**Kick-off: four-wheel rover chassis**

A firm that rents robot sets to schools and holiday clubs wants a small radio-driven four-wheel rover chassis to carry its own experiments. Children will hold the wheels, ram table legs and pull on whatever sticks out, and a set goes out again the next morning. We plan 250 a year.

What it has to do:

- Carry 1 kg on the firm's existing payload plates, which have four M3 holes on a 95 × 130 mm rectangle. Some plates overhang the wheels.
- Hold the payload through a sideways or endways knock of 8 g.
- Stand the weight of the whole loaded rover on one wheel, or the same force pushing one wheel in from the side.
- Reach 1 m/s on a level floor at nominal battery voltage.
- Turn right round inside a lane 320 mm wide, fully loaded, on carpet.
- Clear door strips and cables: at least 25 mm under the body.
- Fit the hire case without its plate: 250 long, 220 wide, 100 high. Mass with battery at most 1 kg.
- Protect itself when a wheel is jammed.

A helper must be able to change the battery without tools, and stop everything with one button, with the plate still on. The firm's workshop has hand tools and a soldering iron. It must be able to change wheels and drives there, using catalogue spares.

Use is on dry indoor floors and swept yards, never in rain.

The works cost should stay under €150, battery included.

We mill, turn, print, rout and work sheet metal in house. Our regular suppliers cover castings, mouldings, rubber, foam, tube, springs, circuit boards and the usual catalogue parts.

## Design

**What the loads come to**

I allow 0.9 kg for the rover. With 1 kg of payload that is 1.9 kg, or about 19 N, so I use 20 N for the one-wheel cases. The 8 g knock on the payload is 1 × 8 × 9.81 / 4 = 20 N on each plate fixing.

**Turning in 320 mm**

A steered front axle is the obvious layout. With a 118 mm wheelbase and 35° of lock, its turning radius is 118 / tan 35° = 169 mm at the middle of the rear axle, so it cannot turn in the lane. Fixed wheels driven forwards on one side and backwards on the other turn the rover about its own middle. The tyres cover 193 × 204 mm, a diagonal of 281 mm.

The price is scrubbing. At a friction coefficient of 1, each tyre resists with 4.7 N. With 59 mm from the middle to an axle and 79.5 mm to a wheel, the drive force is 4.7 × 59 / 99 = 2.8 N a wheel. On a 43 mm radius that is 0.12 N m, and it sizes the drives.

**Four small drives or two large ones**

One motor a side with a belt to the second wheel saves two motors, but each must then give 0.24 N m. That is beyond the 0.17 N m running torque of a 25 mm gearmotor. A 37 mm gearmotor with a central shaft hangs 18.5 mm below the axis and leaves 43 − 18.5 = 24.5 mm of clearance, just under the limit. It would also need belts and two more axles.

I use four 25 mm gearmotors, 12 V, 34:1, one to a wheel. They give 0.17 N m running and 0.83 N m stalled. At 11.1 V the 290 rpm becomes 268 rpm, which is 1.2 m/s on an 86 mm tyre.

The motors stand back to back. Two of 52 mm and an 11 mm gap for tags and wires make 115 mm between mounting faces. The rotor stubs end 2 mm apart.

**Wheels from the model-car trade**

A common 65 mm wheel would leave only 32.5 − 13 = 19.5 mm under the body. An 86 mm pin tyre leaves 30 mm. With a 100 mm wheel, plate supports that reach above it would pass the 100 mm height.

Rims and tyres are bought 1/10 buggy parts with a 12 mm hexagon. Even €10,000 of moulds would add €40 to each rover in the first year. Two foam rings in each tyre support the tread, die-cut from 10 mm sheet.

**The overhung shaft**

Each wheel hangs on its gearmotor's 4 mm shaft. The weakest section is the 3.2 mm clip groove, 19.4 mm inboard of the tyre's middle:

- 20 N upwards: 20 × 19.4 / 3.2 mm³ = 121 MPa.
- 20 N from the side at the ground: 20 × 43 / 3.2 mm³ = 269 MPa.

A separate axle in ball bearings would relieve the shaft. It needs a housing, two bearings and a coupling at every corner, and the case leaves only 13.5 mm a side. I keep the overhang if the shaft's steel allows it, set the hub close to the gearbox, and treat the gearmotor as a spare part.

The hub is stainless 303, turned from 12 mm hexagon bar so that the bar itself is the wheel drive. An M4 cap screw bears on the shaft's flat. It takes a 3 mm key, where an M4 set screw takes 2 mm.

**One folded tray**

A flat plate with four motor brackets would need more pieces and more screws, and its axles would depend on how they were fitted. A single channel holds all four motors on two flanges. Laser cutting and two bends need no special tooling, which suits 250 a year and the cost aim.

The tray is 148 × 118 × 30 mm in 1.5 mm aluminium 5052-H32, about 102 g. The same sheet in steel would weigh about 300 g and take the rover over 1 kg. A 20 N side push at the ground acts 57 mm from the bend. Over just the 25 mm width of the gearbox, that gives 20 × 57 / 9.38 mm³ = 122 MPa, against a yield of about 160 MPa. In 1 mm sheet it would be about 270 MPa.

The sheet also suits the motor screws. An M3 × 4 passes a 0.5 mm washer and the sheet and enters 2 mm, the most that the gearmotor allows.

**A payload plate above the tyres**

The open side faces the ground, so the closed face is free for the payload. The tyres rise 26 mm above it. Four bought brass pillars, 30 mm long and on the given 95 × 130 mm pattern, hold any plate 4 mm clear of them.

The 20 N knock puts 600 N mm on a pillar's foot. Over half its 4.7 mm width, that needs 255 N of clamping; an M3 nut at 0.5 N m gives about 800 N.

**Battery and board under the plate**

The space between the pillars takes a 48 mm control board and a 39 mm battery cradle side by side, 1 mm apart and about 1 mm from the pillars. Strapping the pack straight to the tray would take the strap in among the motors and wires. A folded cradle on 5 mm pillars lets it pass underneath.

The cradle is a plain channel. The 3S 1,000 mAh pack slides out at its far end once its hook-and-loop strap is undone. The strap's top is 26.5 mm above the tray, 3.5 mm below the plate. Foam pads line the floor and sides, and a foam stop stands behind the pack.

The battery plug, motor plug and main switch share that end. The switch's red button stands 11 mm out of the tray and cuts both motor bridges and both converters.

**Jammed wheels and wiring**

Each side's two motors run in parallel from one bridge, chopped at 6.5 A. Over 3.3 A on a side for 0.4 s latches both bridges off without any program. The turn on carpet takes about 2.1 A a side, so it should not trip.

Four 20 AWG wires run to the near motors in one sleeve, and four link wires run on to the far pair in a second. Two adhesive bases tie both sleeves down the middle of the tray. The feed leaves by the tray's far end and reaches the motor plug in one short loop, which ends about 9 mm inside the tyres' length. A slack coil would stand about 11 mm beyond it, where children would pull on it. The loop has about 64 mm of wire. With the plug drawn 10 mm, the straight way is 43 mm, so there is slack enough.

**Building it upside down**

Turned over, the chassis stands on its pillars with the wheels 4 mm off the bench. All pillars and nuts go in first, because motors cover many of the nuts. Then come the tie bases, sleeves and ties.

The opposite motor leaves no room to push a shaft straight through its flange. Each motor therefore goes in slanting, at 24°, and swings down. After soldering come the board, cradle and battery, then hubs and wheels.

A wheel comes off with one screw. For a motor, the wheel and hub come off, then two screws and the soldered wires.

**Check against the brief**

- Payload plates: met; 95 × 130 mm, M3, 4 mm above the tyres. Plate screws may enter the pillars 4 mm at most.
- 8 g knock: to be tested. The pillar joints stay clamped by calculation; the sheet round the nuts, and the extra pull from a tall payload, are unproven.
- Whole weight on one wheel: to be tested. The tray holds at 20 × 22 / 9.38 mm³ = 47 MPa. The shaft's 121 MPa leaves out the groove's notch effect and fatigue, which have to be worked out for the supplier's steel, and the gearbox's bush and the rim have no rating for it.
- Side push: to be tested. The tray holds, but the shaft depends on the supplier's steel: it sees 269 MPa, or (20 × 43 + 4.7 × 19.4) / 3.2 mm³ = 297 MPa when the push is at the wheel's top and the weight adds to it. If the steel can't bear that, each wheel needs its own axle in bearings.
- Speed: met by calculation; 1.2 m/s unloaded, and at 1 m/s each wheel still has about 0.13 N m.
- Turning: 281 mm over the tyres, met as long as the plate's own diagonal stays under 320 mm. Torque on carpet is to be tested, since pins may grip harder than I assumed.
- Ground clearance: met, 30 mm under the tray.
- Case: met; 204 long, 193 wide, 90 high.
- Mass: not shown yet. Gearmotors 344 g, rims and tyres 204 g, tray 102 g, battery 85 g and other drawn parts of about 155 g make 0.89 kg; wires, board components, motor protection, new inserts, and the guard and cover that I ask for below must fit in the rest.
- Jam protection: missed. One wheel jammed below about half throttle stays under the trip, and the program must catch it. That is not enough: each motor needs its own overload protection, which works without the program, carries the 1.4 A that a motor draws at its 0.17 N m running torque and cuts off before a stalled winding overheats. A resettable fuse that carries 1.4 A may let up to twice that through, and 2.8 A heats a stalled winding of 2.1 Ω with 17 W. The type and rating have to be worked out, and stalling a motor at several throttles has to prove them. The model that follows has neither this protection nor the catalogue foam inserts that I ask for below, and both hold up its release.
- Battery change: met; strap and plug undo by hand, and the pack's top is 5 mm under the plate. Stop button: met only while in sight; a plate that overhangs that end hides it from above. The firm must give its largest plate, for this and for the turn, and the button may have to move.
- Workshop repair: missed in part. The foam rings in the tyres are our own parts, not catalogue ones; a worn tyre is changed with its rim, as the beads are glued. Catalogue 1/10 buggy inserts must replace our rings; which of them fits this tyre, and whether it supports the tread as well, has to be tried.
- Cost: not costed. The folded sheet, bought wheels and four identical gearmotors serve it, but the parts list must be priced against €150 before release.

Weak spots remain. A drop on one wheel can bend a shaft; what height it bears is still to be worked out. A finger can still hook the wire loop between the far tyres. Pulled tight, it reaches about as far as they do, and the far tie and the motor plug's latch take the pull. Ramming is a miss too: a table leg that fits the 125 mm between those tyres strikes the loop and the battery leads. That end needs a guard that still lets the pack out. Changing a bent payload pillar means taking out a motor. The motors are open to grit from below, so the tray needs a cover there for swept yards.

design.py (build123d, millimetres) builds the pieces and their assembly, and ends with product, the parts list, where each made piece names the folder of its shop programs. Its other words: bodies: what moves as one, the first standing still; joins: how the copies of a body hold; joints: a tree, each at 0 in the pose drawn; couples: gears, screws, belts and cables; cables: drawn only; order: each copy with the way it comes from, and how far; show: about six seconds of the product at work; in_place: wound, tied or threaded where it sits; carries: the load of its use; yearly: how many are made in a year; spec: the ratings, loads, sizes and flows of such a product; drives: what moves each axis; tools: tool points with their payload. Part 1 of 2:

FILE: design.py
"""Four-wheel skid-steered rover chassis, turned over: it stands on its payload pillars with its wheels free."""

from functools import cache
from math import acos, atan2, cos, degrees, hypot, pi, radians, sin, tan

from build123d import *


# ---- Axes
WHEELBASE, TRACK, TYRE_D = 118, 159, 86
# Wheel: side, end, angle of the locking screw from straight up, angle of the tread
CORNERS = {"near left": (-1, -1, 230, 2), "near right": (1, -1, 160, 2), "far left": (-1, 1, 230, 8), "far right": (1, 1, 255, 12)}

# ---- Tray
SHEET, BEND_R = 1.5, 1.5
TRAY_L, TRAY_INSIDE, TRAY_H, TRAY_CORNER_R = 148, 115, 30, 1
AXLE_H = 17
PILLAR_X, PILLAR_Y, PILLAR_L = 47.5, 65, 30  # in use, a deck on the pillars lies 4 above the tyres
TRAY_Z = PILLAR_L
AXLE_Z = TRAY_Z + AXLE_H
FLOOR_Z = TRAY_Z + SHEET
M3_CLEAR, M4_CLEAR, BOSS_CLEAR = 3.4, 4.3, 7.2
PILLAR_AF, PILLAR_STUD, PILLAR_TAP = 4.7, 5, 4

# ---- Gearmotor, 25 mm series: z = 0 is the mounting face, and the output points to +z
GEARBOX_D, GEARBOX_L, PLATE_T = 25, 21, 4.3
MOUNT_PITCH, BOSS_D, BOSS_H = 17, 7, 2.5
MOUNT_TAP = 2.5  # the gearmotor's data sheet lets screws enter 2 at most
SHAFT_D, SHAFT_PLAY, SHAFT_OUT, SHAFT_FLAT, FLAT_L = 4, 0.03, 12.5, 1.5, 8
CAN_D, CAN_L = 24.4, 31
DIMPLE_ANGLES, DIMPLE_BACK, DIMPLE_W, DIMPLE_L, DIMPLE_DEPTH = (0, 60, 180, 240), 2.5, 0.8, 2, 0.3
STAKES, STAKE_ANGLE, STAKE_W, STAKE_DEPTH, CAN_RING_Z, CAN_RING_W, CAN_RING_DEPTH = 4, 60, 2, 0.6, 2.8, 0.3, 0.1
CAN_BOSS_D, CAN_BOSS_H, ROTOR_SHAFT_D, STUB_L = 6.4, 1.5, 2, 4.5
TAG_PITCH, TAG_OUT, SOLDER_D = 19, 2.1, 3
CAN_BACK = -GEARBOX_L - CAN_L
SLEEVE_WALL, SPIGOT_H, BUSH_D = 0.8, 0.5, 6
POST_D, POST_PITCH, PIN_D, PIN_COLLAR_D, PIN_SEAT = 3.4, 19, 1.5, 2, 2.5
MESHES = [(12, 22, 0.35, 1.4), (12, 20, 0.4, 1.6), (10, 22, 0.4, 1.8), (10, 22, 0.4, 2.2), (10, 23, 0.4, 3)]  # pinion, wheel, module, face
SHIFT, BACKLASH, GEAR_GAP, RUNNING_PLAY = 0.3, 0.05, 0.2, 0.04
CLIP_Z, CLIP_T, CLIP_GROOVE_D = BOSS_H + GEAR_GAP / 2, 0.6, 3.2
CAN_WALL, ROTOR_BUSH_D, ROTOR_BUSH_L, HOLDER_H = 0.8, 4.8, 2.3, 5
MAGNET_BORE, MAGNET_L, MAGNET_ARC = 16.8, 18, 130
STACK_D, STACK_L, STACK_Z, POLE_W, SHOE_T, SHOE_ARC, COIL_T = 16, 14, -33.5, 2.6, 1.2, 96, 1.5
COMMUTATOR_D, COMMUTATOR_L, BRUSH_Z = 4.4, 5.5, -48
ROOM_BACK, ROOM_FRONT = -GEARBOX_L + PLATE_T + SPIGOT_H, -PLATE_T - SPIGOT_H
LAYER_Z = [ROOM_BACK + GEAR_GAP + sum(face + GEAR_GAP for *_, face in MESHES[:k]) for k in range(len(MESHES) + 1)]
CENTRES = [module * (pinion + wheel) / 2 for pinion, wheel, module, _ in MESHES]
PIN_ANGLE = acos((CENTRES[0] ** 2 + CENTRES[4] ** 2 - CENTRES[1] ** 2) / (2 * CENTRES[0] * CENTRES[4])) / 2
PIN_A = (CENTRES[0] * cos(PIN_ANGLE), -CENTRES[0] * sin(PIN_ANGLE))
PIN_B = (CENTRES[4] * cos(PIN_ANGLE), CENTRES[4] * sin(PIN_ANGLE))
SPINDLES = [(0, 0), PIN_A, PIN_B, PIN_A, PIN_B, (0, 0)]  # rotor, four compound gears, output
MOUNT_HOLES = [(side * MOUNT_PITCH / 2, 0) for side in (-1, 1)]
POSTS = [(0, side * POST_PITCH / 2) for side in (-1, 1)]

# ---- Hub
HUB_X, HUB_D, LOCK_Z, LOCK_SCREW_L, HUB_CHAMFER = 61.5, 10, 4.5, 8, 0.4
HUB_L, HEX_AF, HEX_L = 17, 12, 5  # the 12 mm wheel hexagon of 1/10 model cars
HUB_BORE_L, HEX_CHAMFER = 9.5, 1
KNURL_FLUTES, KNURL_DEPTH = 30, 0.15

# ---- Wheel of a 1/10 buggy, with bought rim and tyre: z = 0 is its middle plane, and +z is outward
RIM_W, RIM_BORE, LIP_D, LIP_T = 30, 53, 60, 1.5
BEAD_D, BEAD_W, BEAD_STRETCH, GLUE_GAP = 56, 3, 0.8, 0.05  # the 2.2 inch bead seat; the tyre is moulded under size and stretched on
DISH_T, DISH_Z, WEB_T, NAVE_D, HEX_PLAY, RIBS, RIB_T, ROOT_R, DRAFT = 2, 12, 2.5, 17, 0.15, 6, 1.2, 0.5, 1
SEAT_Z = HUB_X + HUB_L - TRACK / 2
TYRE_W, SHOULDER_R, SIDEWALL_D, SEAM_W, SEAM_H = 34, 2, 67, 0.4, 0.15
SIDE_RING_R = 0.3
SPIKE_H, SPIKE_ROOT_D, SPIKE_TIP_D, SPIKE_STEP, SPIKE_LANES, SPIKES_ROUND = 2.5, 2.6, 2, 3, 5, 25
CARCASS_R, CROWN_FLAT, TREAD_R = TYRE_D / 2 - SPIKE_H, 4.4, 54
TYRE_WALL, SIDEWALL_T, FOAM_D, FOAM_T = 1.6, 2.8, 77, 10

# ---- Harness
TIE_Y, BASE_W, BASE_T, TAPE_T, SADDLE_W, SADDLE_T, SADDLE_H = 38.5, 19, 1.3, 1, 7, 1, 3.7
BASE_BORDER, BASE_STEP = 1.2, 0.2
TIE_W, TIE_T, TIE_HEAD, TIE_HEAD_H, TIE_HEAD_X = 2.5, 1, 4.5, 3.6, -2.8
WIRE_D, SHRINK_D, SHRINK_BORE = 1.3, 3.8, 3.3
SHRINK_START, FEED_END, LINK_END = -44.5, 57, 45.5
SHRINK_Z = FLOOR_Z + TAPE_T + SADDLE_H + SHRINK_D / 2
CAPACITOR_D, CAPACITOR_SAG, CAPACITOR_OUT = 2.2, 4.6, 1.3
LOOP_X, LOOP_Y, LOOP_Z = -20, 90, 28  # the feed's loop, which stays within the tyres' length

# ---- Board, on the closed face between the pillars: u runs across it and v along it, from its middle
BOARD_X, BOARD_Y = -20, 4
BOARD_W, BOARD_L, BOARD_T, BOARD_CORNER_R, BOARD_HOLE_D, BOARD_PILLAR_L = 48, 132, 1.6, 2, 3.2, 6
BOARD_HOLES = [(-6, -57), (19, -57), (-6, PILLAR_Y - BOARD_Y), (9, PILLAR_Y - BOARD_Y)]
XT30_U, SWITCH_U, MINIFIT_U = -17, 1.5, 18  # all three look out of the far end, where a hand reaches them with the deck on
XT30_W, XT30_H, XT30_L, XT30_NOSE, XT30_GRIP, XT30_PITCH = 10.2, 5.2, 9.5, 6, 7, 5  # Amass XT30
MINIFIT_W, MINIFIT_L, MINIFIT_NOSE, MINIFIT_GRIP, MINIFIT_PITCH = 9.6, 12.8, 9, 10, 4.2  # Molex Mini-Fit, 2 x 2
XT30_PINS_V, MINIFIT_PINS_V, MINIFIT_ROWS, MINIFIT_PEG = BOARD_L / 2 - 13.1, BOARD_L / 2 - 13.9, 5.5, 7.3
SWITCH_W, SWITCH_H, SWITCH_L, SWITCH_AXIS_H, SWITCH_STEM, SWITCH_TRAVEL, SWITCH_LATCHED = 6.6, 8.5, 12, 5, 2.8, 3, 2
SWITCH_PITCH, SWITCH_ROWS, SWITCH_HOLE_D, BUTTON_D, BUTTON_L, BUTTON_OUT = 2.5, 3.2, 0.9, 9, 9, 15
SWITCH_PINS = [(side * SWITCH_ROWS / 2, k * SWITCH_PITCH - SWITCH_L / 2) for side in (-1, 1) for k in (-1, 0, 1)]  # from the switch's front

# ---- Battery, strapped into a cradle that is open to the far end
BATTERY_W, BATTERY_L, BATTERY_T, BATTERY_R, LEAD_D, LEADS_OFF = 34, 72, 16, 2, 3, 11
CRADLE_X, CRADLE_L, CRADLE_END, CRADLE_H, CRADLE_PILLAR_L, CRADLE_CORNER_R = 24.5, 112, 4.5, 12, 5, 2
CRADLE_HOLES = [(0, CRADLE_END - CRADLE_L / 2), *[(side * 11, CRADLE_L / 2 - CRADLE_END) for side in (-1, 1)]]  # a triangle, so it goes on one way only
CRADLE_Y = PILLAR_Y + CRADLE_END - CRADLE_L / 2
PAD_W, PAD_L, PAD_T, PAD_CORNER_R, PAD_SQUEEZE, END_PAD_L, END_PAD_T = 30, 66, 3, 2, 0.5, 10, 8
SIDE_PAD_W, SIDE_PAD_L, SIDE_PAD_T = CRADLE_H - SHEET - BEND_R, 85, 1
CRADLE_INSIDE = BATTERY_W + 2 * SIDE_PAD_T
STRAP_W, STRAP_T, STRAP_TAB, SLOT_L, SLOT_W, SLOT_R, NOTCH_L = 13, 1.5, 12, 15, 3, 0.75, 10.5
BATTERY_V, BATTERY_H = CRADLE_L / 2 - NOTCH_L - BATTERY_L / 2, SHEET + PAD_T - PAD_SQUEEZE  # its middle along the cradle, and its underside
XH_W, XH_T, XH_L, XH_PITCH = 12.3, 4.1, 7.5, 2.5  # JST XH, 4 ways: the balance plug of 3S packs and their chargers

TRAY_HOLES = [
    *[(side * PILLAR_X, end * PILLAR_Y) for side, end, *_ in CORNERS.values()],
    *[(BOARD_X - u, BOARD_Y + v) for u, v in BOARD_HOLES],
    *[(CRADLE_X - u, CRADLE_Y + v) for u, v in CRADLE_HOLES],
]
UP = (Align.CENTER, Align.CENTER, Align.MIN)
DOWN = (Align.CENTER, Align.CENTER, Align.MAX)


def polar(radius, angle):
    return radius * cos(radians(angle)), radius * sin(radians(angle))


def channel_section(inside, height):
    """A U of one sheet thickness, its closed face on y = 0."""
    with BuildSketch() as section:
        Rectangle(inside + 2 * SHEET, height, align=(Align.CENTER, Align.MIN))
        fillet(section.vertices().group_by(Axis.Y)[0], BEND_R + SHEET)
        with BuildSketch(mode=Mode.PRIVATE) as room:
            with Locations((0, SHEET)):
                Rectangle(inside, height, align=(Align.CENTER, Align.MIN))
            fillet(room.vertices().group_by(Axis.Y)[0], BEND_R)
        add(room.sketch, mode=Mode.SUBTRACT)
    return section.sketch


# ---------------------------------------------------------------- made pieces


def make_tray():
    section = Plane.XZ * channel_section(TRAY_INSIDE, TRAY_H)
    with BuildPart() as tray:
        extrude(section, amount=TRAY_L / 2, both=True)
        fillet(tray.edges().filter_by(Axis.X).group_by(Axis.Z)[-1], TRAY_CORNER_R)
        with BuildSketch(Plane.YZ):
            with Locations(*[(end * WHEELBASE / 2, AXLE_H) for end in (-1, 1)]):
                Circle(BOSS_CLEAR / 2)
                with GridLocations(0, MOUNT_PITCH, 1, 2):
                    Circle(M3_CLEAR / 2)
        extrude(amount=TRAY_INSIDE, both=True, mode=Mode.SUBTRACT)
        with Locations(*TRAY_HOLES):
            Hole(M3_CLEAR / 2)
    return tray.part


def make_hub():
    corner = HEX_AF / 2 / cos(pi / 6)
    with BuildPart() as hub:
        with BuildSketch():
            RegularPolygon(HEX_AF / 2, 6, major_radius=False)
        extrude(amount=HUB_L)
        with BuildSketch(Plane.XZ):
            Polygon((0, 0), (HUB_D / 2 - HUB_CHAMFER, 0), (HUB_D / 2, HUB_CHAMFER), (HUB_D / 2, HUB_L - HEX_L), (corner + HEX_CHAMFER, HUB_L - HEX_L),
                    (corner + HEX_CHAMFER, HUB_L - 2 * HEX_CHAMFER), (corner - HEX_CHAMFER, HUB_L), (0, HUB_L), align=None)
        revolve(axis=Axis.Z, mode=Mode.INTERSECT)
        # The reamed bore for the shaft runs on into the M4 thread of the wheel screw
        Hole(SHAFT_D / 2)
        chamfer(hub.edges().filter_by(GeomType.CIRCLE).filter_by(lambda e: abs(e.radius - SHAFT_D / 2) < 0.01), HUB_CHAMFER)
        with Locations(Plane.YZ.offset(HUB_D / 2) * Pos(0, LOCK_Z)):
            Hole(4 / 2, HUB_D / 2)
    return hub.part


def make_battery_cradle():
    section = Plane.XZ * channel_section(CRADLE_INSIDE, CRADLE_H)
    with BuildPart() as cradle:
        extrude(section, amount=CRADLE_L / 2, both=True)
        fillet(cradle.edges().filter_by(Axis.X).group_by(Axis.Z)[-1], CRADLE_CORNER_R)
        with Locations(*CRADLE_HOLES):
            Hole(M3_CLEAR / 2)
        # The strap is threaded through a slot behind the pack, and slips into a notch at the mouth
        with BuildSketch():
            with Locations((0, BATTERY_V - BATTERY_L / 2 - SLOT_W / 2)):
                RectangleRounded(SLOT_L, SLOT_W, SLOT_R)
            with Locations((0, CRADLE_L / 2)):
                RectangleRounded(SLOT_L, 2 * NOTCH_L, SLOT_R)
        extrude(amount=SHEET, mode=Mode.SUBTRACT)
        fillet(cradle.edges(Select.LAST).filter_by(Axis.Z).group_by(Axis.Y)[-1], SLOT_R)
    return cradle.part


def make_pad(width, length, thickness):
    with BuildPart() as pad:
        with BuildSketch():
            RectangleRounded(width, length, PAD_CORNER_R)
        extrude(amount=thickness)
    return pad.part


def make_battery_pad():
    return make_pad(PAD_W, PAD_L, PAD_T)


def make_side_pad():
    return make_pad(SIDE_PAD_W, SIDE_PAD_L, SIDE_PAD_T)


def make_end_pad():
    return make_pad(PAD_W, END_PAD_L, END_PAD_T)


def make_foam_insert():
    """Two of these rings lie side by side in each tyre."""
    with BuildPart() as foam:
        with BuildSketch():
            Circle(FOAM_D / 2)
            Circle(BEAD_D / 2, mode=Mode.SUBTRACT)
        extrude(amount=FOAM_T)
    return foam.part


def make_control_board():
    with BuildPart() as board:
        with BuildSketch():
            RectangleRounded(BOARD_W, BOARD_L, BOARD_CORNER_R)
            with Locations(*BOARD_HOLES):
                Circle(BOARD_HOLE_D / 2, mode=Mode.SUBTRACT)
            # The legs of the two sockets and the switch, and the motor socket's peg
            with Locations((SWITCH_U, BOARD_L / 2)), Locations(*SWITCH_PINS):
                Circle(SWITCH_HOLE_D / 2, mode=Mode.SUBTRACT)
            with Locations((XT30_U, XT30_PINS_V)), GridLocations(XT30_PITCH, 0, 2, 1):
                Circle(1.9 / 2, mode=Mode.SUBTRACT)
            with Locations((MINIFIT_U, MINIFIT_PINS_V - MINIFIT_ROWS / 2)), GridLocations(MINIFIT_PITCH, MINIFIT_ROWS, 2, 2):
                Circle(1.8 / 2, mode=Mode.SUBTRACT)
            with Locations((MINIFIT_U, MINIFIT_PINS_V + MINIFIT_PEG)):
                Circle(3 / 2, mode=Mode.SUBTRACT)
        extrude(amount=BOARD_T)
    return board.part


# ---------------------------------------------------------------- the bought gearmotor


def gear_outline(teeth, module, shift):
    """20 degree involute teeth, the first of them on +x."""
    pitch, pressure = module * teeth / 2, radians(20)
    base, root, tip = pitch * cos(pressure), pitch - module * (1.25 - shift), pitch + module * (1 + shift)
    involute = lambda angle: tan(angle) - angle
    half = lambda r: degrees((module * (pi / 2 + 2 * shift * tan(pressure)) - BACKLASH / 2) / (2 * pitch) + involute(pressure) - involute(acos(min(base / r, 1))))
    flank = [max(base, root), (max(base, root) + tip) / 2, tip]
    with BuildSketch() as outline:
        with BuildLine():
            for k in range(teeth):
                at, step = k * 360 / teeth, 360 / teeth
                for way in (-1, 1):
                    ThreePointArc(*[polar(r, at + way * half(r)) for r in flank])
                    if root < base:
                        Line(polar(root, at + way * half(base)), polar(base, at + way * half(base)))
                Line(polar(tip, at - half(tip)), polar(tip, at + half(tip)))
                Line(polar(root, at + half(root)), polar(root, at + step - half(root)))
        make_face()
    return outline.sketch


def make_gearbox_front():
    with BuildPart() as plate:
        Cylinder(GEARBOX_D / 2, PLATE_T, align=DOWN)
        chamfer(plate.edges().filter_by(GeomType.CIRCLE), 0.15)
        Cylinder(GEARBOX_D / 2 - SLEEVE_WALL, -ROOM_FRONT, align=DOWN)
        Hole(BUSH_D / 2)
        with Locations(*MOUNT_HOLES):
            Hole(3 / 2, MOUNT_TAP)
        with Locations(*POSTS):
            CounterSinkHole(2 / 2, 3.8 / 2, counter_sink_angle=90)
        with Locations(*[(*pin, ROOM_FRONT) for pin in (PIN_A, PIN_B)]):
            Cylinder(PIN_D / 2, PIN_SEAT, align=UP, mode=Mode.SUBTRACT)
    return plate.part


def make_gearbox_sleeve():
    with BuildPart() as sleeve:
        with BuildSketch(Plane.XY.offset(-PLATE_T)):
            Circle(GEARBOX_D / 2)
            Circle(GEARBOX_D / 2 - SLEEVE_WALL, mode=Mode.SUBTRACT)
        extrude(amount=2 * PLATE_T - GEARBOX_L)
    return sleeve.part


def make_gearbox_back():
    with BuildPart() as plate:
        with Locations((0, 0, -GEARBOX_L)):
            Cylinder(GEARBOX_D / 2, PLATE_T, align=UP)
            chamfer(plate.edges().filter_by(GeomType.CIRCLE), 0.15)
            Cylinder(GEARBOX_D / 2 - SLEEVE_WALL, PLATE_T + SPIGOT_H, align=UP)
        with Locations((0, 0, ROOM_BACK)):
            Hole(CAN_BOSS_D / 2)
            with Locations(*MOUNT_HOLES):
                CounterSinkHole(3 / 2, 5.6 / 2, counter_sink_angle=90)
            with Locations(PIN_A, PIN_B):
                Hole(PIN_D / 2, PIN_SEAT)
        with BuildSketch(Plane.XY.offset(ROOM_BACK)):
            with Locations(*POSTS):
                Circle(POST_D / 2)
                Circle(2 / 2, mode=Mode.SUBTRACT)
        extrude(amount=ROOM_FRONT - ROOM_BACK)
    return plate.part


def make_output_bush():
    with BuildPart() as bush:
        Cylinder(BOSS_D / 2, BOSS_H, align=UP)
        chamfer(bush.edges().sort_by(Axis.Z)[-1], 0.3)
        Cylinder(BUSH_D / 2, GEAR_GAP / 2 - ROOM_FRONT, align=DOWN)
        Hole(SHAFT_D / 2)
    return bush.part


def make_output_shaft():
    _, teeth, module, face = MESHES[-1]
    outline = Plane.XY.offset(LAYER_Z[-2]) * gear_outline(teeth, module, -SHIFT)
    with BuildPart() as shaft:
        with Locations((0, 0, SHAFT_OUT)):
            Cylinder((SHAFT_D - SHAFT_PLAY) / 2, SHAFT_OUT - LAYER_Z[-2], align=DOWN)
        chamfer(shaft.edges().sort_by(Axis.Z)[-1], 0.3)
        with Locations((SHAFT_FLAT, 0, SHAFT_OUT)):
            Box(SHAFT_D, SHAFT_D, FLAT_L, align=(Align.MIN, Align.CENTER, Align.MAX), mode=Mode.SUBTRACT)
        extrude(outline, amount=face, dir=(0, 0, 1))
        with BuildSketch(Plane.XY.offset(CLIP_Z)):
            Circle(SHAFT_D / 2)
            Circle(CLIP_GROOVE_D / 2, mode=Mode.SUBTRACT)
        extrude(amount=CLIP_T, mode=Mode.SUBTRACT)
    return shaft.part


def make_shaft_clip():
    with BuildPart() as clip:
        with BuildSketch(Plane.XY.offset(CLIP_Z)):
            Circle(BUSH_D / 2)
            Circle(CLIP_GROOVE_D / 2, mode=Mode.SUBTRACT)
            Rectangle(BUSH_D, 0.8 * CLIP_GROOVE_D, align=(Align.MIN, Align.CENTER), mode=Mode.SUBTRACT)
        extrude(amount=CLIP_T)
    return clip.part


def make_compound_gear(stage):
    (_, wheel, wheel_module, wheel_face), (pinion, _, pinion_module, _) = MESHES[stage - 1 : stage + 1]
    large, small = (Plane.XY.offset(LAYER_Z[stage - 1]) * outline for outline in (gear_outline(wheel, wheel_module, -SHIFT), gear_outline(pinion, pinion_module, SHIFT)))
    with BuildPart() as gear:
        extrude(large, amount=wheel_face, dir=(0, 0, 1))
        extrude(small, amount=LAYER_Z[stage + 1] - LAYER_Z[stage - 1] - GEAR_GAP, dir=(0, 0, 1))
        with Locations((0, 0, LAYER_Z[stage])):
            Hole((PIN_D + RUNNING_PLAY) / 2)
    return gear.part


def make_gear_pin(collar_from, collar_to):
    with BuildPart() as pin:
        with Locations((0, 0, ROOM_BACK - PIN_SEAT)):
            Cylinder(PIN_D / 2, ROOM_FRONT - ROOM_BACK + 2 * PIN_SEAT, align=UP)
        with Locations((0, 0, collar_from)):
            Cylinder(PIN_COLLAR_D / 2, collar_to - collar_from, align=UP)
    return pin.part


def make_countersunk_screw(d, head_d, length):
    with BuildPart() as screw:
        Cone(d / 2, head_d / 2, (head_d - d) / 2, align=DOWN)
        Cylinder(d / 2, length, align=DOWN)
        with PolarLocations(0, 2, angular_range=180):
            Box(0.7 * d, 0.2 * d, 0.3 * d, align=DOWN, mode=Mode.SUBTRACT)
    return screw.part


def make_motor_can():
    with BuildPart() as can:
        with Locations((0, 0, -GEARBOX_L)):
            Cylinder(CAN_D / 2, CAN_L, align=DOWN)
            fillet(can.edges().sort_by(Axis.Z)[-1], 1)
            Cylinder(CAN_BOSS_D / 2, CAN_BOSS_H, align=UP)
        with Locations((0, 0, CAN_BACK)):
            Cylinder(CAN_D / 2 - CAN_WALL, CAN_L - CAN_WALL, align=UP, mode=Mode.SUBTRACT)
        with Locations((0, 0, -GEARBOX_L)):
            Hole(ROTOR_BUSH_D / 2)
            with Locations(*MOUNT_HOLES):
                Hole(3 / 2)
        # The dimples that stop the magnets, the notches where the end cap is staked, and the ring that its seat leaves
        with BuildSketch(*[Plane.YZ.rotated((0, 0, angle)).offset(CAN_D / 2) for angle in DIMPLE_ANGLES]):
            with Locations((0, -GEARBOX_L - DIMPLE_BACK)):
                SlotOverall(DIMPLE_L, DIMPLE_W)
        extrude(amount=-DIMPLE_DEPTH, mode=Mode.SUBTRACT)
        with Locations((0, 0, CAN_BACK)), PolarLocations(CAN_D / 2, STAKES, start_angle=STAKE_ANGLE):
            Box(3 * CAN_WALL, STAKE_W, STAKE_DEPTH, align=UP, mode=Mode.SUBTRACT)
        with BuildSketch(Plane.XY.offset(CAN_BACK + CAN_RING_Z)):
            Circle(CAN_D)
            Circle(CAN_D / 2 - CAN_RING_DEPTH, mode=Mode.SUBTRACT)
        extrude(amount=CAN_RING_W, mode=Mode.SUBTRACT)
    return can.part


def make_end_cap():
    with BuildPart() as cap:
        with Locations((0, 0, CAN_BACK)):
            Cylinder(CAN_BOSS_D / 2, CAN_BOSS_H, align=DOWN)
            fillet(cap.edges().sort_by(Axis.Z)[0], 0.6)
            Cylinder(CAN_D / 2 - CAN_WALL, CAN_WALL, align=UP)
            with GridLocations(0, TAG_PITCH, 1, 2):
                Box(4, 2, 2 * CAN_WALL, mode=Mode.SUBTRACT)
        with Locations((0, 0, CAN_BACK + CAN_WALL)):
            CounterBoreHole(ROTOR_SHAFT_D / 2 + 0.3, ROTOR_BUSH_D / 2, ROTOR_BUSH_L - 0.5)
    return cap.part


def make_brush_holder():
    with BuildPart() as holder:
        with Locations((0, 0, CAN_BACK + CAN_WALL)):
            Cylinder(CAN_D / 2 - CAN_WALL, HOLDER_H, align=UP)
            with GridLocations(0, TAG_PITCH, 1, 2):
                Box(4, 2, CAN_WALL, align=DOWN)
        with Locations((0, 0, CAN_BACK + CAN_WALL + HOLDER_H)):
            CounterBoreHole(CAN_BOSS_D / 2, CAN_D / 2 - 2 * CAN_WALL, HOLDER_H - 1)
        with GridLocations(0, TAG_PITCH, 1, 2):
            Box(2, 0.4, -3 * CAN_BACK, mode=Mode.SUBTRACT)
    return holder.part


def make_motor_tag():
    """The terminal strip, with its bead of solder."""
    with BuildPart() as tag:
        with Locations((0, TAG_PITCH / 2, CAN_BACK - TAG_OUT)):
            Box(2, 0.4, BRUSH_Z + 1 - CAN_BACK + TAG_OUT, align=UP)
            Sphere(SOLDER_D / 2)
    return tag.part


def make_brush():
    """A carbon block on a leaf spring that reaches from the tag to the commutator."""
    back, root = COMMUTATOR_D / 2 + 2, TAG_PITCH / 2 - 0.2
    with BuildPart() as brush:
        with BuildSketch(Plane.XY.offset(BRUSH_Z)):
            Polygon((-1, root), (-1, root - 0.2), (back - 2, root - 0.2), (back, root - 3), (back, 1), (0, 1), (0, -1), (back + 0.2, -1), (back + 0.2, root - 2.9), (back - 1.9, root), align=None)
            Circle(COMMUTATOR_D / 2 + RUNNING_PLAY / 2, mode=Mode.SUBTRACT)
        extrude(amount=1, both=True)
    return brush.part


def make_magnet():
    with BuildPart() as magnet:
        with BuildSketch(Plane.XZ.rotated((0, 0, -MAGNET_ARC / 2))):
            with Locations((MAGNET_BORE / 2, STACK_Z)):
                Rectangle(CAN_D / 2 - CAN_WALL - MAGNET_BORE / 2, MAGNET_L, align=(Align.MIN, Align.CENTER))
        revolve(axis=Axis.Z, revolution_arc=MAGNET_ARC)
    return magnet.part


def make_rotor_bush():
    with BuildPart() as bush:
        Cylinder(ROTOR_BUSH_D / 2, ROTOR_BUSH_L, align=UP)
        Hole((ROTOR_SHAFT_D + RUNNING_PLAY) / 2)
    return bush.part


def make_rotor_shaft():
    teeth, _, module, face = MESHES[0]
    outline = Plane.XY.offset(LAYER_Z[0] + face) * gear_outline(teeth, module, SHIFT)
    with BuildPart() as shaft:
        with Locations((0, 0, CAN_BACK - STUB_L)):
            Cylinder(ROTOR_SHAFT_D / 2, LAYER_Z[0] - CAN_BACK + STUB_L, align=UP)
        chamfer(shaft.edges().sort_by(Axis.Z)[0], 0.2)
        extrude(outline, amount=3 * face, dir=(0, 0, -1))  # the pinion
        with Locations((0, 0, -GEARBOX_L + CAN_BOSS_H - ROTOR_BUSH_L - GEAR_GAP / 2)):
            Cylinder(ROTOR_BUSH_D / 2 - 0.5, 1, align=DOWN)  # the thrust collar
    return shaft.part


def make_rotor_stack():
    with BuildPart() as stack:
        with BuildSketch(Plane.XY.offset(STACK_Z)):
            Circle(STACK_D / 2)
            Circle(STACK_D / 2 - SHOE_T, mode=Mode.SUBTRACT)
            with PolarLocations(STACK_D / 2, 3, start_angle=60):
                Rectangle(STACK_D / 2, STACK_D * sin(radians(120 - SHOE_ARC) / 2), mode=Mode.SUBTRACT)
            with PolarLocations(0, 3):
                Rectangle(STACK_D / 2 - SHOE_T / 2, POLE_W, align=(Align.MIN, Align.CENTER))
            Circle(ROTOR_SHAFT_D)
            Circle(ROTOR_SHAFT_D / 2, mode=Mode.SUBTRACT)
        extrude(amount=STACK_L / 2, both=True)
    return stack.part


def make_rotor_coil():
    with BuildPart() as coil:
        with BuildSketch(Plane.YZ.offset(ROTOR_SHAFT_D)):
            with Locations((0, STACK_Z)):
                RectangleRounded(POLE_W + 2 * COIL_T, STACK_L + 2 * COIL_T, COIL_T)
                Rectangle(POLE_W, STACK_L, mode=Mode.SUBTRACT)
        extrude(amount=STACK_D / 2 - SHOE_T - ROTOR_SHAFT_D - 0.7)
    return coil.part


def make_commutator():
    with BuildPart() as commutator:
        with Locations((0, 0, CAN_BACK + CAN_WALL + 0.5 + GEAR_GAP / 2)):
            Cylinder(COMMUTATOR_D / 2, COMMUTATOR_L, align=UP)
            with PolarLocations(COMMUTATOR_D / 2, 3):
                Box(0.8, 0.3, COMMUTATOR_L, align=UP, mode=Mode.SUBTRACT)
            with Locations((0, 0, COMMUTATOR_L)):
                Cylinder(COMMUTATOR_D / 2 + 1, 1, align=UP)
            Hole(ROTOR_SHAFT_D / 2)
    return commutator.part


# ---------------------------------------------------------------- the bought rim and tyre


def make_rim():
    half, bore, slope = RIM_W / 2, RIM_BORE / 2, tan(radians(DRAFT))
    lip_root = half - LIP_T - 2 * slope * (LIP_D - BEAD_D) / 2
    face_z, mouth_z = SEAT_Z + WEB_T, SEAT_Z - HEX_L
    waist = bore - slope / 2 * (half + DISH_Z - DISH_T)
    with BuildPart() as rim:
        with BuildSketch(Plane.XZ) as section:
            Polygon((M4_CLEAR / 2, face_z), (M4_CLEAR / 2, mouth_z), (NAVE_D / 2, mouth_z), (NAVE_D / 2 + slope * HEX_L, face_z - DISH_T),
                    (waist, DISH_Z - DISH_T), (bore, -half), (LIP_D / 2, -half), (LIP_D / 2, LIP_T - half), (BEAD_D / 2, -lip_root),
                    (BEAD_D / 2, lip_root), (LIP_D / 2, half - LIP_T), (LIP_D / 2, half), (bore, half), (waist, DISH_Z), (NAVE_D / 2, face_z), align=None)
            fillet(section.vertices().filter_by(lambda v: abs(v.X - waist) < 0.01 or abs(v.X - NAVE_D / 2) < 0.2 and v.Y > mouth_z + 1), 0.8)
            fillet(section.vertices().filter_by(lambda v: abs(v.X - bore) < 0.01 or abs(v.X - BEAD_D / 2) < 0.01), ROOT_R)
        revolve(axis=Axis.Z)
        # Ribs from the nave to the barrel, behind the dish
        with BuildPart(mode=Mode.PRIVATE) as rib:
            with BuildSketch(Plane.XZ):
                Polygon((NAVE_D / 2 - 1, mouth_z + 1), (bore + 0.5, DISH_Z - 3 * DISH_T), (bore + 0.5, DISH_Z - DISH_T / 2), (NAVE_D / 2 - 1, face_z - DISH_T / 2), align=None)
            extrude(amount=RIB_T, both=True)
            with BuildSketch(Plane.YZ):
                Polygon(*[(way * (RIB_T / 2 + slope / 2 * (z - face_z)), z) for way, z in ((-1, mouth_z), (1, mouth_z), (1, half), (-1, half))], align=None)
            extrude(amount=LIP_D, mode=Mode.INTERSECT)
        with PolarLocations(0, RIBS, start_angle=30):
            add(rib.part)
        fillet(rim.edges(Select.NEW), ROOT_R)
        with BuildSketch(Plane.XY.offset(mouth_z)):
            RegularPolygon((HEX_AF + HEX_PLAY) / 2, 6, major_radius=False)
        extrude(amount=HEX_L, mode=Mode.SUBTRACT)
        chamfer(rim.edges().filter_by(GeomType.LINE).filter_by_position(Axis.Z, mouth_z - 0.01, mouth_z + 0.01), 0.4)
    return rim.part


def tyre_section():
    """The carcass in its radial plane: x is the radius, y runs along the axis."""
    half, bead, lip = TYRE_W / 2, (BEAD_D - BEAD_STRETCH) / 2, LIP_D / 2 + GLUE_GAP
    bead_out = RIM_W / 2 - LIP_T - 2 * GLUE_GAP
    with BuildSketch() as section:
        SlotCenterToCenter(CROWN_FLAT, 2 * CARCASS_R, rotation=90)
        Polygon((bead, 0), (TYRE_D, 0), (TYRE_D, half), (SIDEWALL_D / 2, half), (lip, RIM_W / 2), (lip, bead_out), (bead, bead_out), align=None, mode=Mode.INTERSECT)
        fillet(section.vertices().group_by(Axis.Y)[-1], SHOULDER_R)
        fillet(section.vertices().group_by(Axis.X)[0].sort_by(Axis.Y)[-1], ROOT_R)
        with BuildSketch(mode=Mode.PRIVATE) as room:
            SlotCenterToCenter(CROWN_FLAT, 2 * (CARCASS_R - TYRE_WALL), rotation=90)
            Polygon((0, 0), (TYRE_D, 0), (TYRE_D, half - SIDEWALL_T), (SIDEWALL_D / 2 + 1, half - SIDEWALL_T), (lip, bead_out - BEAD_W), (0, bead_out - BEAD_W), align=None, mode=Mode.INTERSECT)
            fillet(room.vertices().group_by(Axis.Y)[-1], 1.5)
        add(room.sketch, mode=Mode.SUBTRACT)
        # The fine ring half way up the sidewall's slope, and the fine seam round the crown
        with Locations(((lip + SIDEWALL_D / 2) / 2, (RIM_W / 2 + half) / 2)):
            Circle(SIDE_RING_R)
        with Locations((CARCASS_R + SEAM_H, 0)):
            Rectangle(TYRE_WALL / 2, SEAM_W / 2, align=(Align.MAX, Align.MIN))
        mirror(about=Plane.XZ)
    return section.sketch


@cache
def make_tyre():
    section = Plane.XZ * tyre_section()
    pitch, sunk = 360 / SPIKES_ROUND, 0.5
    spikes = [Rot(0, 0, (k + lane % 2 / 2 + 1 / 4) * pitch) * Pos(CARCASS_R - TREAD_R, 0, 0) * Rot(0, 90 - lane * SPIKE_STEP, 0) * Pos(0, 0, TREAD_R - sunk)
              for k in range(SPIKES_ROUND) for lane in range(-SPIKE_LANES, SPIKE_LANES + 1)]
    with BuildPart() as tyre:
        revolve(section, axis=Axis.Z)
        with Locations(*spikes):
            Cone(SPIKE_ROOT_D / 2, SPIKE_TIP_D / 2, SPIKE_H + sunk, align=UP)
    return tyre.part


# ---------------------------------------------------------------- other bought parts


def make_cap_screw(d, length, head_d, key):
    """ISO 4762, with a knurled head."""
    with BuildPart() as screw:
        Cylinder(head_d / 2, d, align=UP)
        chamfer(screw.edges().sort_by(Axis.Z)[-1], 0.1 * d)
        Cylinder(d / 2, length, align=DOWN)
        chamfer(screw.edges().sort_by(Axis.Z)[0], 0.12 * d)
        with BuildSketch(Plane.XY.offset(d)):
            RegularPolygon(key / 2, 6, major_radius=False)
        extrude(amount=-0.55 * d, mode=Mode.SUBTRACT)
        with BuildSketch(Plane.XY.offset(0.15 * d)):
            with PolarLocations(head_d / 2, KNURL_FLUTES):
                RegularPolygon(KNURL_DEPTH, 4)
        extrude(amount=0.7 * d, mode=Mode.SUBTRACT)
    return screw.part


def make_button_screw(d, length, key):
    """ISO 7380."""
    head_r, head_h = 0.95 * d, 0.55 * d
    with BuildPart() as screw:
        with BuildSketch(Plane.XZ):
            with BuildLine():
                Polyline((0.4 * d, head_h), (0, head_h), (0, -length), (0.38 * d, -length), (d / 2, 0.12 * d - length), (d / 2, 0), (head_r, 0), (head_r, 0.15 * head_h))
                RadiusArc((head_r, 0.15 * head_h), (0.4 * d, head_h), -1.2 * d)
            make_face()
        revolve(axis=Axis.Z)
        with BuildSketch(Plane.XY.offset(head_h)):
            RegularPolygon(key / 2, 6, major_radius=False)
        extrude(amount=-0.6 * head_h, mode=Mode.SUBTRACT)
    return screw.part


def make_washer(bore, outside, thickness):
    """ISO 7089."""
    with BuildPart() as washer:
        Cylinder(outside / 2, thickness, align=UP)
        Hole(bore / 2)
    return washer.part


def chamfered_hexagon(flats, height):
    with BuildPart() as body:
        Cylinder(flats / 2 + 0.6, height, align=UP)
        chamfer(body.edges().filter_by(GeomType.CIRCLE), 0.65)
        with BuildSketch():
            RegularPolygon(flats / 2, 6, major_radius=False)
        extrude(amount=height, mode=Mode.INTERSECT)
    return body.part


def make_nut():
    """ISO 4032 M3."""
    body = chamfered_hexagon(5.5, 2.4)
    with BuildPart() as nut:
        add(body)
        Hole(3 / 2)
    return nut.part


def make_pillar(length):
    """M3 hexagon pillar: the shoulder is on z = 0 and the stud points to -z."""
    body = chamfered_hexagon(PILLAR_AF, length)
    with BuildPart() as pillar:
        add(body)
        Cylinder(3 / 2, PILLAR_STUD, align=DOWN)
        chamfer(pillar.edges().sort_by(Axis.Z)[0], 0.35)
        with Locations((0, 0, length)):
            Hole(3 / 2, PILLAR_TAP)
    return pillar.part


def make_base_tape():
    with BuildPart() as tape:
        with BuildSketch():
            RectangleRounded(BASE_W, BASE_W, 1.5)
        extrude(amount=TAPE_T)
    return tape.part


def make_tie_base():
    with BuildPart() as base:
        with BuildSketch():
            RectangleRounded(BASE_W, BASE_W, 1.5)
        extrude(amount=BASE_T)
        with BuildSketch(Plane.XY.offset(BASE_T)):
            Rectangle(BASE_W, BASE_W)
            RectangleRounded(BASE_W - 2 * BASE_BORDER, BASE_W - 2 * BASE_BORDER, 0.3, mode=Mode.SUBTRACT)
        extrude(amount=-BASE_STEP, mode=Mode.SUBTRACT)
        with BuildSketch(Plane.XY.offset(BASE_T)):
            with PolarLocations(SADDLE_W / 2 + 2, 4):
                Rectangle(3, TIE_W + 1.5)
        extrude(amount=0.4 - BASE_T, mode=Mode.SUBTRACT)
        with Locations((0, 0, SADDLE_H)):
            Box(SADDLE_W, SADDLE_W, SADDLE_T, align=DOWN)
        inner, corner, outer = (hypot(w, w) / 2 for w in (SADDLE_W - 1.5, SADDLE_W, BASE_W - 3))
        with BuildSketch(*[Plane.XZ.rotated((0, 0, 45 + 90 * k)) for k in range(4)]):
            Polygon((inner, BASE_T), (outer, BASE_T), (corner, SADDLE_H), (inner, SADDLE_H), align=None)
        extrude(amount=0.6, both=True)
    return base.part


def make_cable_tie():
    """Closed round the saddle and both sleeves; z = 0 is the underside of the saddle."""
    high = SADDLE_T + SHRINK_D
    with BuildPart() as tie:
        with BuildSketch(Plane.XZ) as loop:
            with Locations((0, high / 2)):
                Rectangle(2 * (SHRINK_D + TIE_T), high + 2 * TIE_T)
                Rectangle(2 * SHRINK_D, high, mode=Mode.SUBTRACT)
            for row, radius in ((-1, SHRINK_D / 2 + TIE_T), (0, TIE_T + 0.3)):
                fillet(loop.vertices().group_by(Axis.Y)[row], radius)
            fillet(loop.vertices().filter_by(lambda v: abs(v.Y - high) < 0.01), SHRINK_D / 2)
        extrude(amount=TIE_W / 2, both=True)
        with BuildPart() as head:
            with Locations((TIE_HEAD_X, 0, high)):
                Box(TIE_HEAD, TIE_HEAD, TIE_HEAD_H, align=UP)
            fillet(head.edges(), 0.8)
    return tie.part


def make_sleeve(length):
    with BuildPart() as sleeve:
        Cylinder(SHRINK_D / 2, length, align=UP)
        Hole(SHRINK_BORE / 2)
    return sleeve.part


def make_capacitor():
    """Sleeved with its leads, it hangs from tag to tag round the rear bearing."""
    with BuildPart() as capacitor:
        with BuildLine() as way:
            ThreePointArc((0, -TAG_PITCH / 2), (CAPACITOR_SAG, 0), (0, TAG_PITCH / 2))
        with BuildSketch(way.line ^ 0):
            Circle(CAPACITOR_D / 2)
        sweep()
        with Locations(*[(0, side * TAG_PITCH / 2, CAPACITOR_OUT - TAG_OUT) for side in (-1, 1)]):
            Sphere(SOLDER_D / 2 + 0.02, mode=Mode.SUBTRACT)
    return capacitor.part.solids().sort_by(SortBy.VOLUME)[-1]


def make_battery():
    with BuildPart() as battery:
        Box(BATTERY_W, BATTERY_L, BATTERY_T, align=UP)
        fillet(battery.edges(), BATTERY_R)
    return battery.part


def make_battery_strap():
    """Closed lengthwise round the pack and the cradle's floor, whose underside is z = 0. Its ends overlap across the mouth, and the outer one stands off as a tab."""
    high, mouth = BATTERY_H + BATTERY_T, BATTERY_L / 2
    with BuildPart() as strap:
        with BuildSketch(Plane.YZ) as band:
            Polygon((-mouth - STRAP_T, -STRAP_T), (mouth + STRAP_T, -STRAP_T), (mouth + STRAP_T, BATTERY_H), (mouth + 2 * STRAP_T + STRAP_TAB, BATTERY_H),
                    (mouth + 2 * STRAP_T + STRAP_TAB, BATTERY_H + STRAP_T), (mouth + 2 * STRAP_T, BATTERY_H + STRAP_T), (mouth + 2 * STRAP_T, high + STRAP_T), (-mouth - STRAP_T, high + STRAP_T), align=None)
            fillet(band.vertices().group_by(Axis.Y)[-1], BATTERY_R + STRAP_T)
            fillet(band.vertices().group_by(Axis.Y)[0], STRAP_T)
            with BuildSketch(mode=Mode.PRIVATE) as room:
                Rectangle(BATTERY_L, high, align=(Align.CENTER, Align.MIN))
                fillet(room.vertices().group_by(Axis.Y)[-1], BATTERY_R)
            add(room.sketch, mode=Mode.SUBTRACT)
        extrude(amount=STRAP_W / 2, both=True)
    return strap.part


def make_balance_plug():
    """The wires enter on z = 0; two ribs key it to the charger's socket."""
    with BuildPart() as plug:
        Box(XH_W, XH_T, XH_L, align=UP)
        with Locations((0, XH_T / 2, 0)), GridLocations(3 * XH_PITCH, 0, 2, 1):
            Box(1, 1.4, XH_L, align=UP)
        with Locations((0, 0, XH_L)), GridLocations(XH_PITCH, 0, 4, 1):
            Box(1, 1, XH_L - 2, align=DOWN, mode=Mode.SUBTRACT)
    return plug.part


def make_switch_body():
    """Its front is on z = 0 and looks to +z; the board lies on its -y side."""
    with BuildPart() as body:
        with Locations((0, SWITCH_H / 2 - SWITCH_AXIS_H, 0)):
            Box(SWITCH_W, SWITCH_H, SWITCH_L, align=DOWN)
        Box(SWITCH_STEM + 0.1, SWITCH_STEM + 0.1, SWITCH_L / 2 + SWITCH_TRAVEL, align=DOWN, mode=Mode.SUBTRACT)
        with BuildSketch(Plane.XZ.offset(SWITCH_AXIS_H)):
            with Locations(*SWITCH_PINS):
                Rectangle(0.4, 0.6)
        extrude(amount=BOARD_T + 1.5)
    return body.part


def make_switch_button():
    with BuildPart() as button:
        with Locations((0, 0, BUTTON_OUT)):
            Cylinder(BUTTON_D / 2, BUTTON_L, align=DOWN)
            fillet(button.edges().sort_by(Axis.Z)[-1], 1)
            Box(SWITCH_STEM, SWITCH_STEM, BUTTON_OUT + SWITCH_L / 2, align=DOWN)
    return button.part


def xt30_outline(wall):
    """The keyed section of an XT30, two corners cut off; wall is taken off all round."""
    with BuildSketch() as outline:
        Rectangle(XT30_W - 2 * wall, XT30_H - 2 * wall)
        chamfer(outline.vertices().group_by(Axis.X)[0], 1.4 - wall / 2)
    return outline.sketch


def make_battery_socket():
    """The mouth is on z = 0 and looks to +z; the board lies on its -y side."""
    outside, mouth = xt30_outline(0), xt30_outline(0.6)
    with BuildPart() as socket:
        extrude(outside, amount=-XT30_L)
        extrude(mouth, amount=-XT30_NOSE, mode=Mode.SUBTRACT)
        with Locations(*[(side * XT30_PITCH / 2, 0, -XT30_NOSE) for side in (-1, 1)]):
            Cylinder(1, XT30_NOSE - 1, align=UP)
        leg = XT30_PINS_V - BOARD_L / 2
        with Locations(*[(side * XT30_PITCH / 2, 0, -XT30_L) for side in (-1, 1)]):
            Box(1.8, 1.8, 0.9 - leg - XT30_L, align=DOWN)
        with BuildSketch(Plane.XZ):
            with Locations(*[(side * XT30_PITCH / 2, leg) for side in (-1, 1)]):
                Circle(1.7 / 2)
        extrude(amount=XT30_H / 2 + BOARD_T + 1)
    return socket.part


def make_battery_plug():
    outside, nose = xt30_outline(0), xt30_outline(0.65)
    with BuildPart() as plug:
        extrude(nose, amount=-XT30_NOSE)
        chamfer(plug.edges().group_by(Axis.Z)[0], 0.3)
        extrude(outside, amount=XT30_GRIP)
        with Locations(*[(side * XT30_PITCH / 2, 0, 0) for side in (-1, 1)]):
            Cylinder(0.99, XT30_NOSE, align=DOWN, mode=Mode.SUBTRACT)
    return plug.part


def minifit_silos(size):
    """Four silos, two of them keyed by cut corners."""
    with BuildSketch() as silos:
        with GridLocations(MINIFIT_PITCH, MINIFIT_PITCH, 2, 2):
            Rectangle(size, size)
        keyed = [face for face in silos.faces() if face.center().X * face.center().Y > 0]
        chamfer([corner for face in keyed for corner in face.vertices().group_by(Axis.Y)[0]], 0.9)
    return silos.sketch


def make_motor_socket():
    silos = minifit_silos(3.8)
    with BuildPart() as socket:
        Box(MINIFIT_W, MINIFIT_W, MINIFIT_L, align=DOWN)
        extrude(silos, amount=MINIFIT_NOSE, dir=(0, 0, -1), mode=Mode.SUBTRACT)
        with BuildSketch(Plane.YZ):
            Polygon((MINIFIT_W / 2, -1), (MINIFIT_W / 2, -4), (MINIFIT_W / 2 + 0.8, -4), align=None)
        extrude(amount=1.7, both=True)
        # Four bent legs and a peg go through the board
        front, below = MINIFIT_PINS_V - BOARD_L / 2, -MINIFIT_W / 2 - BOARD_T - 1.5
        for high, leg in ((-MINIFIT_PITCH / 2, front), (MINIFIT_PITCH / 2, front - MINIFIT_ROWS)):
            with Locations(*[(side * MINIFIT_PITCH / 2, high + 0.55, leg - 0.55) for side in (-1, 1)]):
                Box(1.1, 1.1, 0.55 - leg - MINIFIT_L, align=(Align.CENTER, Align.MAX, Align.MIN))
                Box(1.1, high - below, 1.1, align=(Align.CENTER, Align.MAX, Align.MIN))
        with BuildSketch(Plane.XZ.offset(MINIFIT_W / 2)):
            with Locations((0, front + MINIFIT_PEG)):
                Circle(2.9 / 2)
        extrude(amount=BOARD_T + 1)
    return socket.part


def make_motor_plug():
    silos, top = minifit_silos(3.7), MINIFIT_W / 2
    with BuildPart() as plug:
        Box(MINIFIT_W, MINIFIT_W, MINIFIT_GRIP, align=UP)
        extrude(silos, amount=MINIFIT_NOSE, dir=(0, 0, -1))
        # The latch, which rides over the socket's ramp
        with BuildSketch(Plane.YZ):
            Polygon((top, 7), (top, 5), (top + 1, 5), (top + 1, -4.1), (top + 0.1, -4.1), (top + 1, -6.5), (top + 2, -6.5), (top + 2, 9), (top + 1, 9), (top + 1, 7), align=None)
        extrude(amount=1.7, both=True)
    return plug.part


# ---------------------------------------------------------------- places


def motor_place(corner):
    side, end, *_ = CORNERS[corner]
    return Pos(side * TRAY_INSIDE / 2, end * WHEELBASE / 2, AXLE_Z) * Rot(0, 90 * side, 0)


def board_end(u, height):
    """On the board's far edge, looking out of it."""
    return BOARD * Pos(u, BOARD_L / 2, BOARD_T + height) * Rot(0, 0, 180) * Rot(90, 0, 0)


def spindle_places(corner):
    """Rotor, compound gears and output shaft, each turned so that its teeth mesh."""
    side, _, lock, _ = CORNERS[corner]
    angles = [180 + lock if side > 0 else -lock]
    for k in reversed(range(len(MESHES))):
        pinion, wheel, *_ = MESHES[k]
        line = degrees(atan2(SPINDLES[k + 1][1] - SPINDLES[k][1], SPINDLES[k + 1][0] - SPINDLES[k][0]))
        angles.insert(0, line + (180 - wheel * (angles[0] - line - 180)) / pinion % 360)
    return [motor_place(corner) * Pos(spindle) * Rot(0, 0, angle) for spindle, angle in zip(SPINDLES, angles)]

MOTORS = [motor_place(corner) for corner in CORNERS]
ROTORS, GEARS_1, GEARS_2, GEARS_3, GEARS_4, OUTPUTS = zip(*[spindle_places(corner) for corner in CORNERS])
HUBS = [output * Pos(0, 0, HUB_X - TRAY_INSIDE / 2) for output in OUTPUTS]
RIMS = [output * Pos(0, 0, (TRACK - TRAY_INSIDE) / 2) for output in OUTPUTS]
TYRES = [Pos(side * TRACK / 2, end * WHEELBASE / 2, AXLE_Z) * Rot(tread, 0, 0) * Rot(0, 90 * side, 0) for side, end, _, tread in CORNERS.values()]
TURNED_OVER = Rot(0, 180, 0)
STUDS = [Pos(x, y, TRAY_Z) * TURNED_OVER for x, y in TRAY_HOLES]
TIES = [Pos(0, end * TIE_Y, FLOOR_Z) for end in (-1, 1)]
BOARD = Pos(BOARD_X, BOARD_Y, TRAY_Z - BOARD_PILLAR_L) * TURNED_OVER
BATTERY_SOCKET, SWITCH, MOTOR_SOCKET = board_end(XT30_U, XT30_H / 2), board_end(SWITCH_U, SWITCH_AXIS_H), board_end(MINIFIT_U, MINIFIT_W / 2)
CRADLE = Pos(CRADLE_X, CRADLE_Y, TRAY_Z - CRADLE_PILLAR_L) * TURNED_OVER
PACK_END = (CRADLE * Pos(0, BATTERY_V + BATTERY_L / 2, BATTERY_H + BATTERY_T / 2)).position
BALANCE_PLUG = Pos(PACK_END + Vector(-XH_L / 2, STRAP_TAB + XH_W - 2, 0)) * Rot(0, 90, 0)
HALF_TURNS, THIRD_TURNS = ([Rot(0, 0, 360 / n * k) for k in range(n)] for n in (2, 3))

if __name__ == "__main__":
    gearbox_front, gearbox_sleeve, gearbox_back = make_gearbox_front(), make_gearbox_sleeve(), make_gearbox_back()
    output_bush, output_shaft, shaft_clip = make_output_bush(), make_output_shaft(), make_shaft_clip()
    gear_1, gear_2, gear_3, gear_4 = (make_compound_gear(stage) for stage in (1, 2, 3, 4))
    pin_a, pin_b = make_gear_pin(LAYER_Z[4] - GEAR_GAP / 2, ROOM_FRONT), make_gear_pin(ROOM_BACK, LAYER_Z[1] - GEAR_GAP / 2)
    gearbox_screw, can_screw = make_countersunk_screw(2, 3.8, 10), make_countersunk_screw(3, 5.6, 6)
    can, end_cap, holder, tag, brush = make_motor_can(), make_end_cap(), make_brush_holder(), make_motor_tag(), make_brush()
    magnet, rotor_bush, rotor_shaft = make_magnet(), make_rotor_bush(), make_rotor_shaft()
    stack, coil, commutator = make_rotor_stack(), make_rotor_coil(), make_commutator()
    hub, rim, tyre, foam = make_hub(), make_rim(), make_tyre(), make_foam_insert()
    motor_screw, deck_screw, wheel_screw = make_button_screw(3, 4, 2), make_button_screw(3, 5, 2), make_button_screw(4, 8, 2.5)
    lock_screw, motor_washer, wheel_washer = make_cap_screw(4, LOCK_SCREW_L, 7, 3), make_washer(3.2, 7, 0.5), make_washer(4.3, 9, 0.8)
    pillar, board_pillar, cradle_pillar, nut = make_pillar(PILLAR_L), make_pillar(BOARD_PILLAR_L), make_pillar(CRADLE_PILLAR_L), make_nut()
    tape, tie_base, cable_tie, capacitor, side_pad = make_base_tape(), make_tie_base(), make_cable_tie(), make_capacitor(), make_side_pad()

    assembly = Compound(children=[
        Pos(0, 0, TRAY_Z) * make_tray(),  # Tray-1
        *[stud * pillar for stud in STUDS[:4]],  # Pillar
        *[stud * board_pillar for stud in STUDS[4:8]],  # Board pillar
        *[stud * cradle_pillar for stud in STUDS[8:]],  # Cradle pillar
        *[Pos(x, y, FLOOR_Z) * nut for x, y in TRAY_HOLES],  # Pillar nut
        *[motor * gearbox_front for motor in MOTORS],  # Gearbox front
        *[motor * gearbox_sleeve for motor in MOTORS],  # Gearbox sleeve
        *[motor * gearbox_back for motor in MOTORS],  # Gearbox back
        *[motor * Pos(post) * gearbox_screw for motor in MOTORS for post in POSTS],  # Gearbox screw
        *[motor * output_bush for motor in MOTORS],  # Output bush
        *[motor * Pos(PIN_A) * pin_a for motor in MOTORS],  # Gear pin A
        *[motor * Pos(PIN_B) * pin_b for motor in MOTORS],  # Gear pin B
        *[place * gear_1 for place in GEARS_1],  # First gear
        *[place * gear_2 for place in GEARS_2],  # Second gear
        *[place * gear_3 for place in GEARS_3],  # Third gear
        *[place * gear_4 for place in GEARS_4],  # Fourth gear
        *[place * output_shaft for place in OUTPUTS],  # Output shaft
        *[place * shaft_clip for place in OUTPUTS],  # Shaft clip
        *[motor * can for motor in MOTORS],  # Motor can
        *[motor * Pos(*hole, ROOM_BACK) * can_screw for motor in MOTORS for hole in MOUNT_HOLES],  # Can screw
        *[motor * turn * magnet for motor in MOTORS for turn in HALF_TURNS],  # Magnet
        *[motor * end_cap for motor in MOTORS],  # End cap
        *[motor * holder for motor in MOTORS],  # Brush holder
        *[motor * turn * tag for motor in MOTORS for turn in HALF_TURNS],  # Motor tag
        *[motor * turn * brush for motor in MOTORS for turn in HALF_TURNS],  # Brush
        *[motor * Pos(0, 0, z) * rotor_bush for motor in MOTORS for z in (CAN_BOSS_H - GEARBOX_L - ROTOR_BUSH_L, CAN_BACK + CAN_WALL + 0.5 - ROTOR_BUSH_L)],  # Rotor bush
        *[rotor * rotor_shaft for rotor in ROTORS],  # Rotor shaft
        *[rotor * stack for rotor in ROTORS],  # Rotor stack
        *[rotor * turn * coil for rotor in ROTORS for turn in THIRD_TURNS],  # Rotor coil
        *[rotor * commutator for rotor in ROTORS],  # Commutator
        *[motor * Pos(0, 0, CAN_BACK - CAPACITOR_OUT) * HALF_TURNS[side < 0] * capacitor for motor, (side, *_) in zip(MOTORS, CORNERS.values())],  # Capacitor
        *[motor * Pos(*hole, SHEET) * motor_washer for motor in MOTORS for hole in MOUNT_HOLES],  # Motor washer
        *[motor * Pos(*hole, SHEET + 0.5) * motor_screw for motor in MOTORS for hole in MOUNT_HOLES],  # Motor screw
        *[place * hub for place in HUBS],  # Hub
        *[place * Pos(SHAFT_FLAT + LOCK_SCREW_L, 0, LOCK_Z) * Rot(0, 90, 0) * lock_screw for place in HUBS],  # Locking screw
        *[place * rim for place in RIMS],  # Rim
        *[place * Pos(0, 0, z) * foam for place in TYRES for z in (-FOAM_T, 0)],  # Foam insert
        *[place * tyre for place in TYRES],  # Tyre
        *[place * Pos(0, 0, SEAT_Z + WEB_T) * wheel_washer for place in RIMS],  # Wheel washer
        *[place * Pos(0, 0, SEAT_Z + WEB_T + 0.8) * wheel_screw for place in RIMS],  # Wheel screw
        *[place * tape for place in TIES],  # Base tape
        *[place * Pos(0, 0, TAPE_T) * tie_base for place in TIES],  # Tie base
        *[place * Pos(0, 0, TAPE_T + SADDLE_H - SADDLE_T) * cable_tie for place in TIES],  # Cable tie
        Pos(-SHRINK_D / 2, SHRINK_START, SHRINK_Z) * Rot(-90, 0, 0) * make_sleeve(FEED_END - SHRINK_START),  # Feed sleeve-1
        Pos(SHRINK_D / 2, SHRINK_START, SHRINK_Z) * Rot(-90, 0, 0) * make_sleeve(LINK_END - SHRINK_START),  # Link sleeve-1
        BOARD * make_control_board(),  # Control board-1
        *[BOARD * Pos(u, v, BOARD_T) * deck_screw for u, v in BOARD_HOLES],  # Board screw
        BATTERY_SOCKET * make_battery_socket(),  # Battery socket-1
        BATTERY_SOCKET * make_battery_plug(),  # Battery plug-1
        MOTOR_SOCKET * make_motor_socket(),  # Motor socket-1
        MOTOR_SOCKET * make_motor_plug(),  # Motor plug-1
        SWITCH * make_switch_body(),  # Switch body-1
        SWITCH * make_switch_button(),  # Switch button-1
        CRADLE * make_battery_cradle(),  # Battery cradle-1
        *[CRADLE * Pos(u, v, SHEET) * deck_screw for u, v in CRADLE_HOLES],  # Cradle screw
        CRADLE * Pos(0, BATTERY_V, SHEET) * make_battery_pad(),  # Battery pad-1
        *[CRADLE * Pos(side * CRADLE_INSIDE / 2, (CRADLE_L - SIDE_PAD_L) / 2 - CRADLE_CORNER_R, CRADLE_H - SIDE_PAD_W / 2) * Rot(0, -90 * side, 0) * side_pad for side in (-1, 1)],  # Side pad
        CRADLE * Pos(0, BATTERY_V - (BATTERY_L + END_PAD_L) / 2 - STRAP_T, SHEET) * make_end_pad(),  # End pad-1
        CRADLE * Pos(0, BATTERY_V, BATTERY_H) * make_battery(),  # Battery-1
        CRADLE * Pos(0, BATTERY_V, 0) * make_battery_strap(),  # Battery strap-1
        BALANCE_PLUG * make_balance_plug(),  # Balance plug-1
    ])


# ---------------------------------------------------------------- wiring

TAG_X = TRAY_INSIDE / 2 + CAN_BACK - TAG_OUT
# Colour: the side that it serves, the tag that it takes (+1 toward +y), its place in a sleeve, its pin in the plug
WIRES = {"#e8a0c0": (-1, -1, 315, (-1, 1)), "#7a5236": (-1, 1, 135, (-1, -1)), "#e8b422": (1, 1, 45, (1, -1)), "#62a030": (1, -1, 225, (1, 1))}


def in_sleeve(sleeve, y, angle):
    x, z = polar(WIRE_D / 2 ** 0.5, angle)
    return sleeve * SHRINK_D / 2 + x, y, SHRINK_Z + z


def at_tag(side, y, toward):
    """Where a wire that comes from that way ends on the solder."""
    way = Vector(toward).normalized()
    return Vector(side * TAG_X, y, AXLE_Z) + way * SOLDER_D / 2, -way
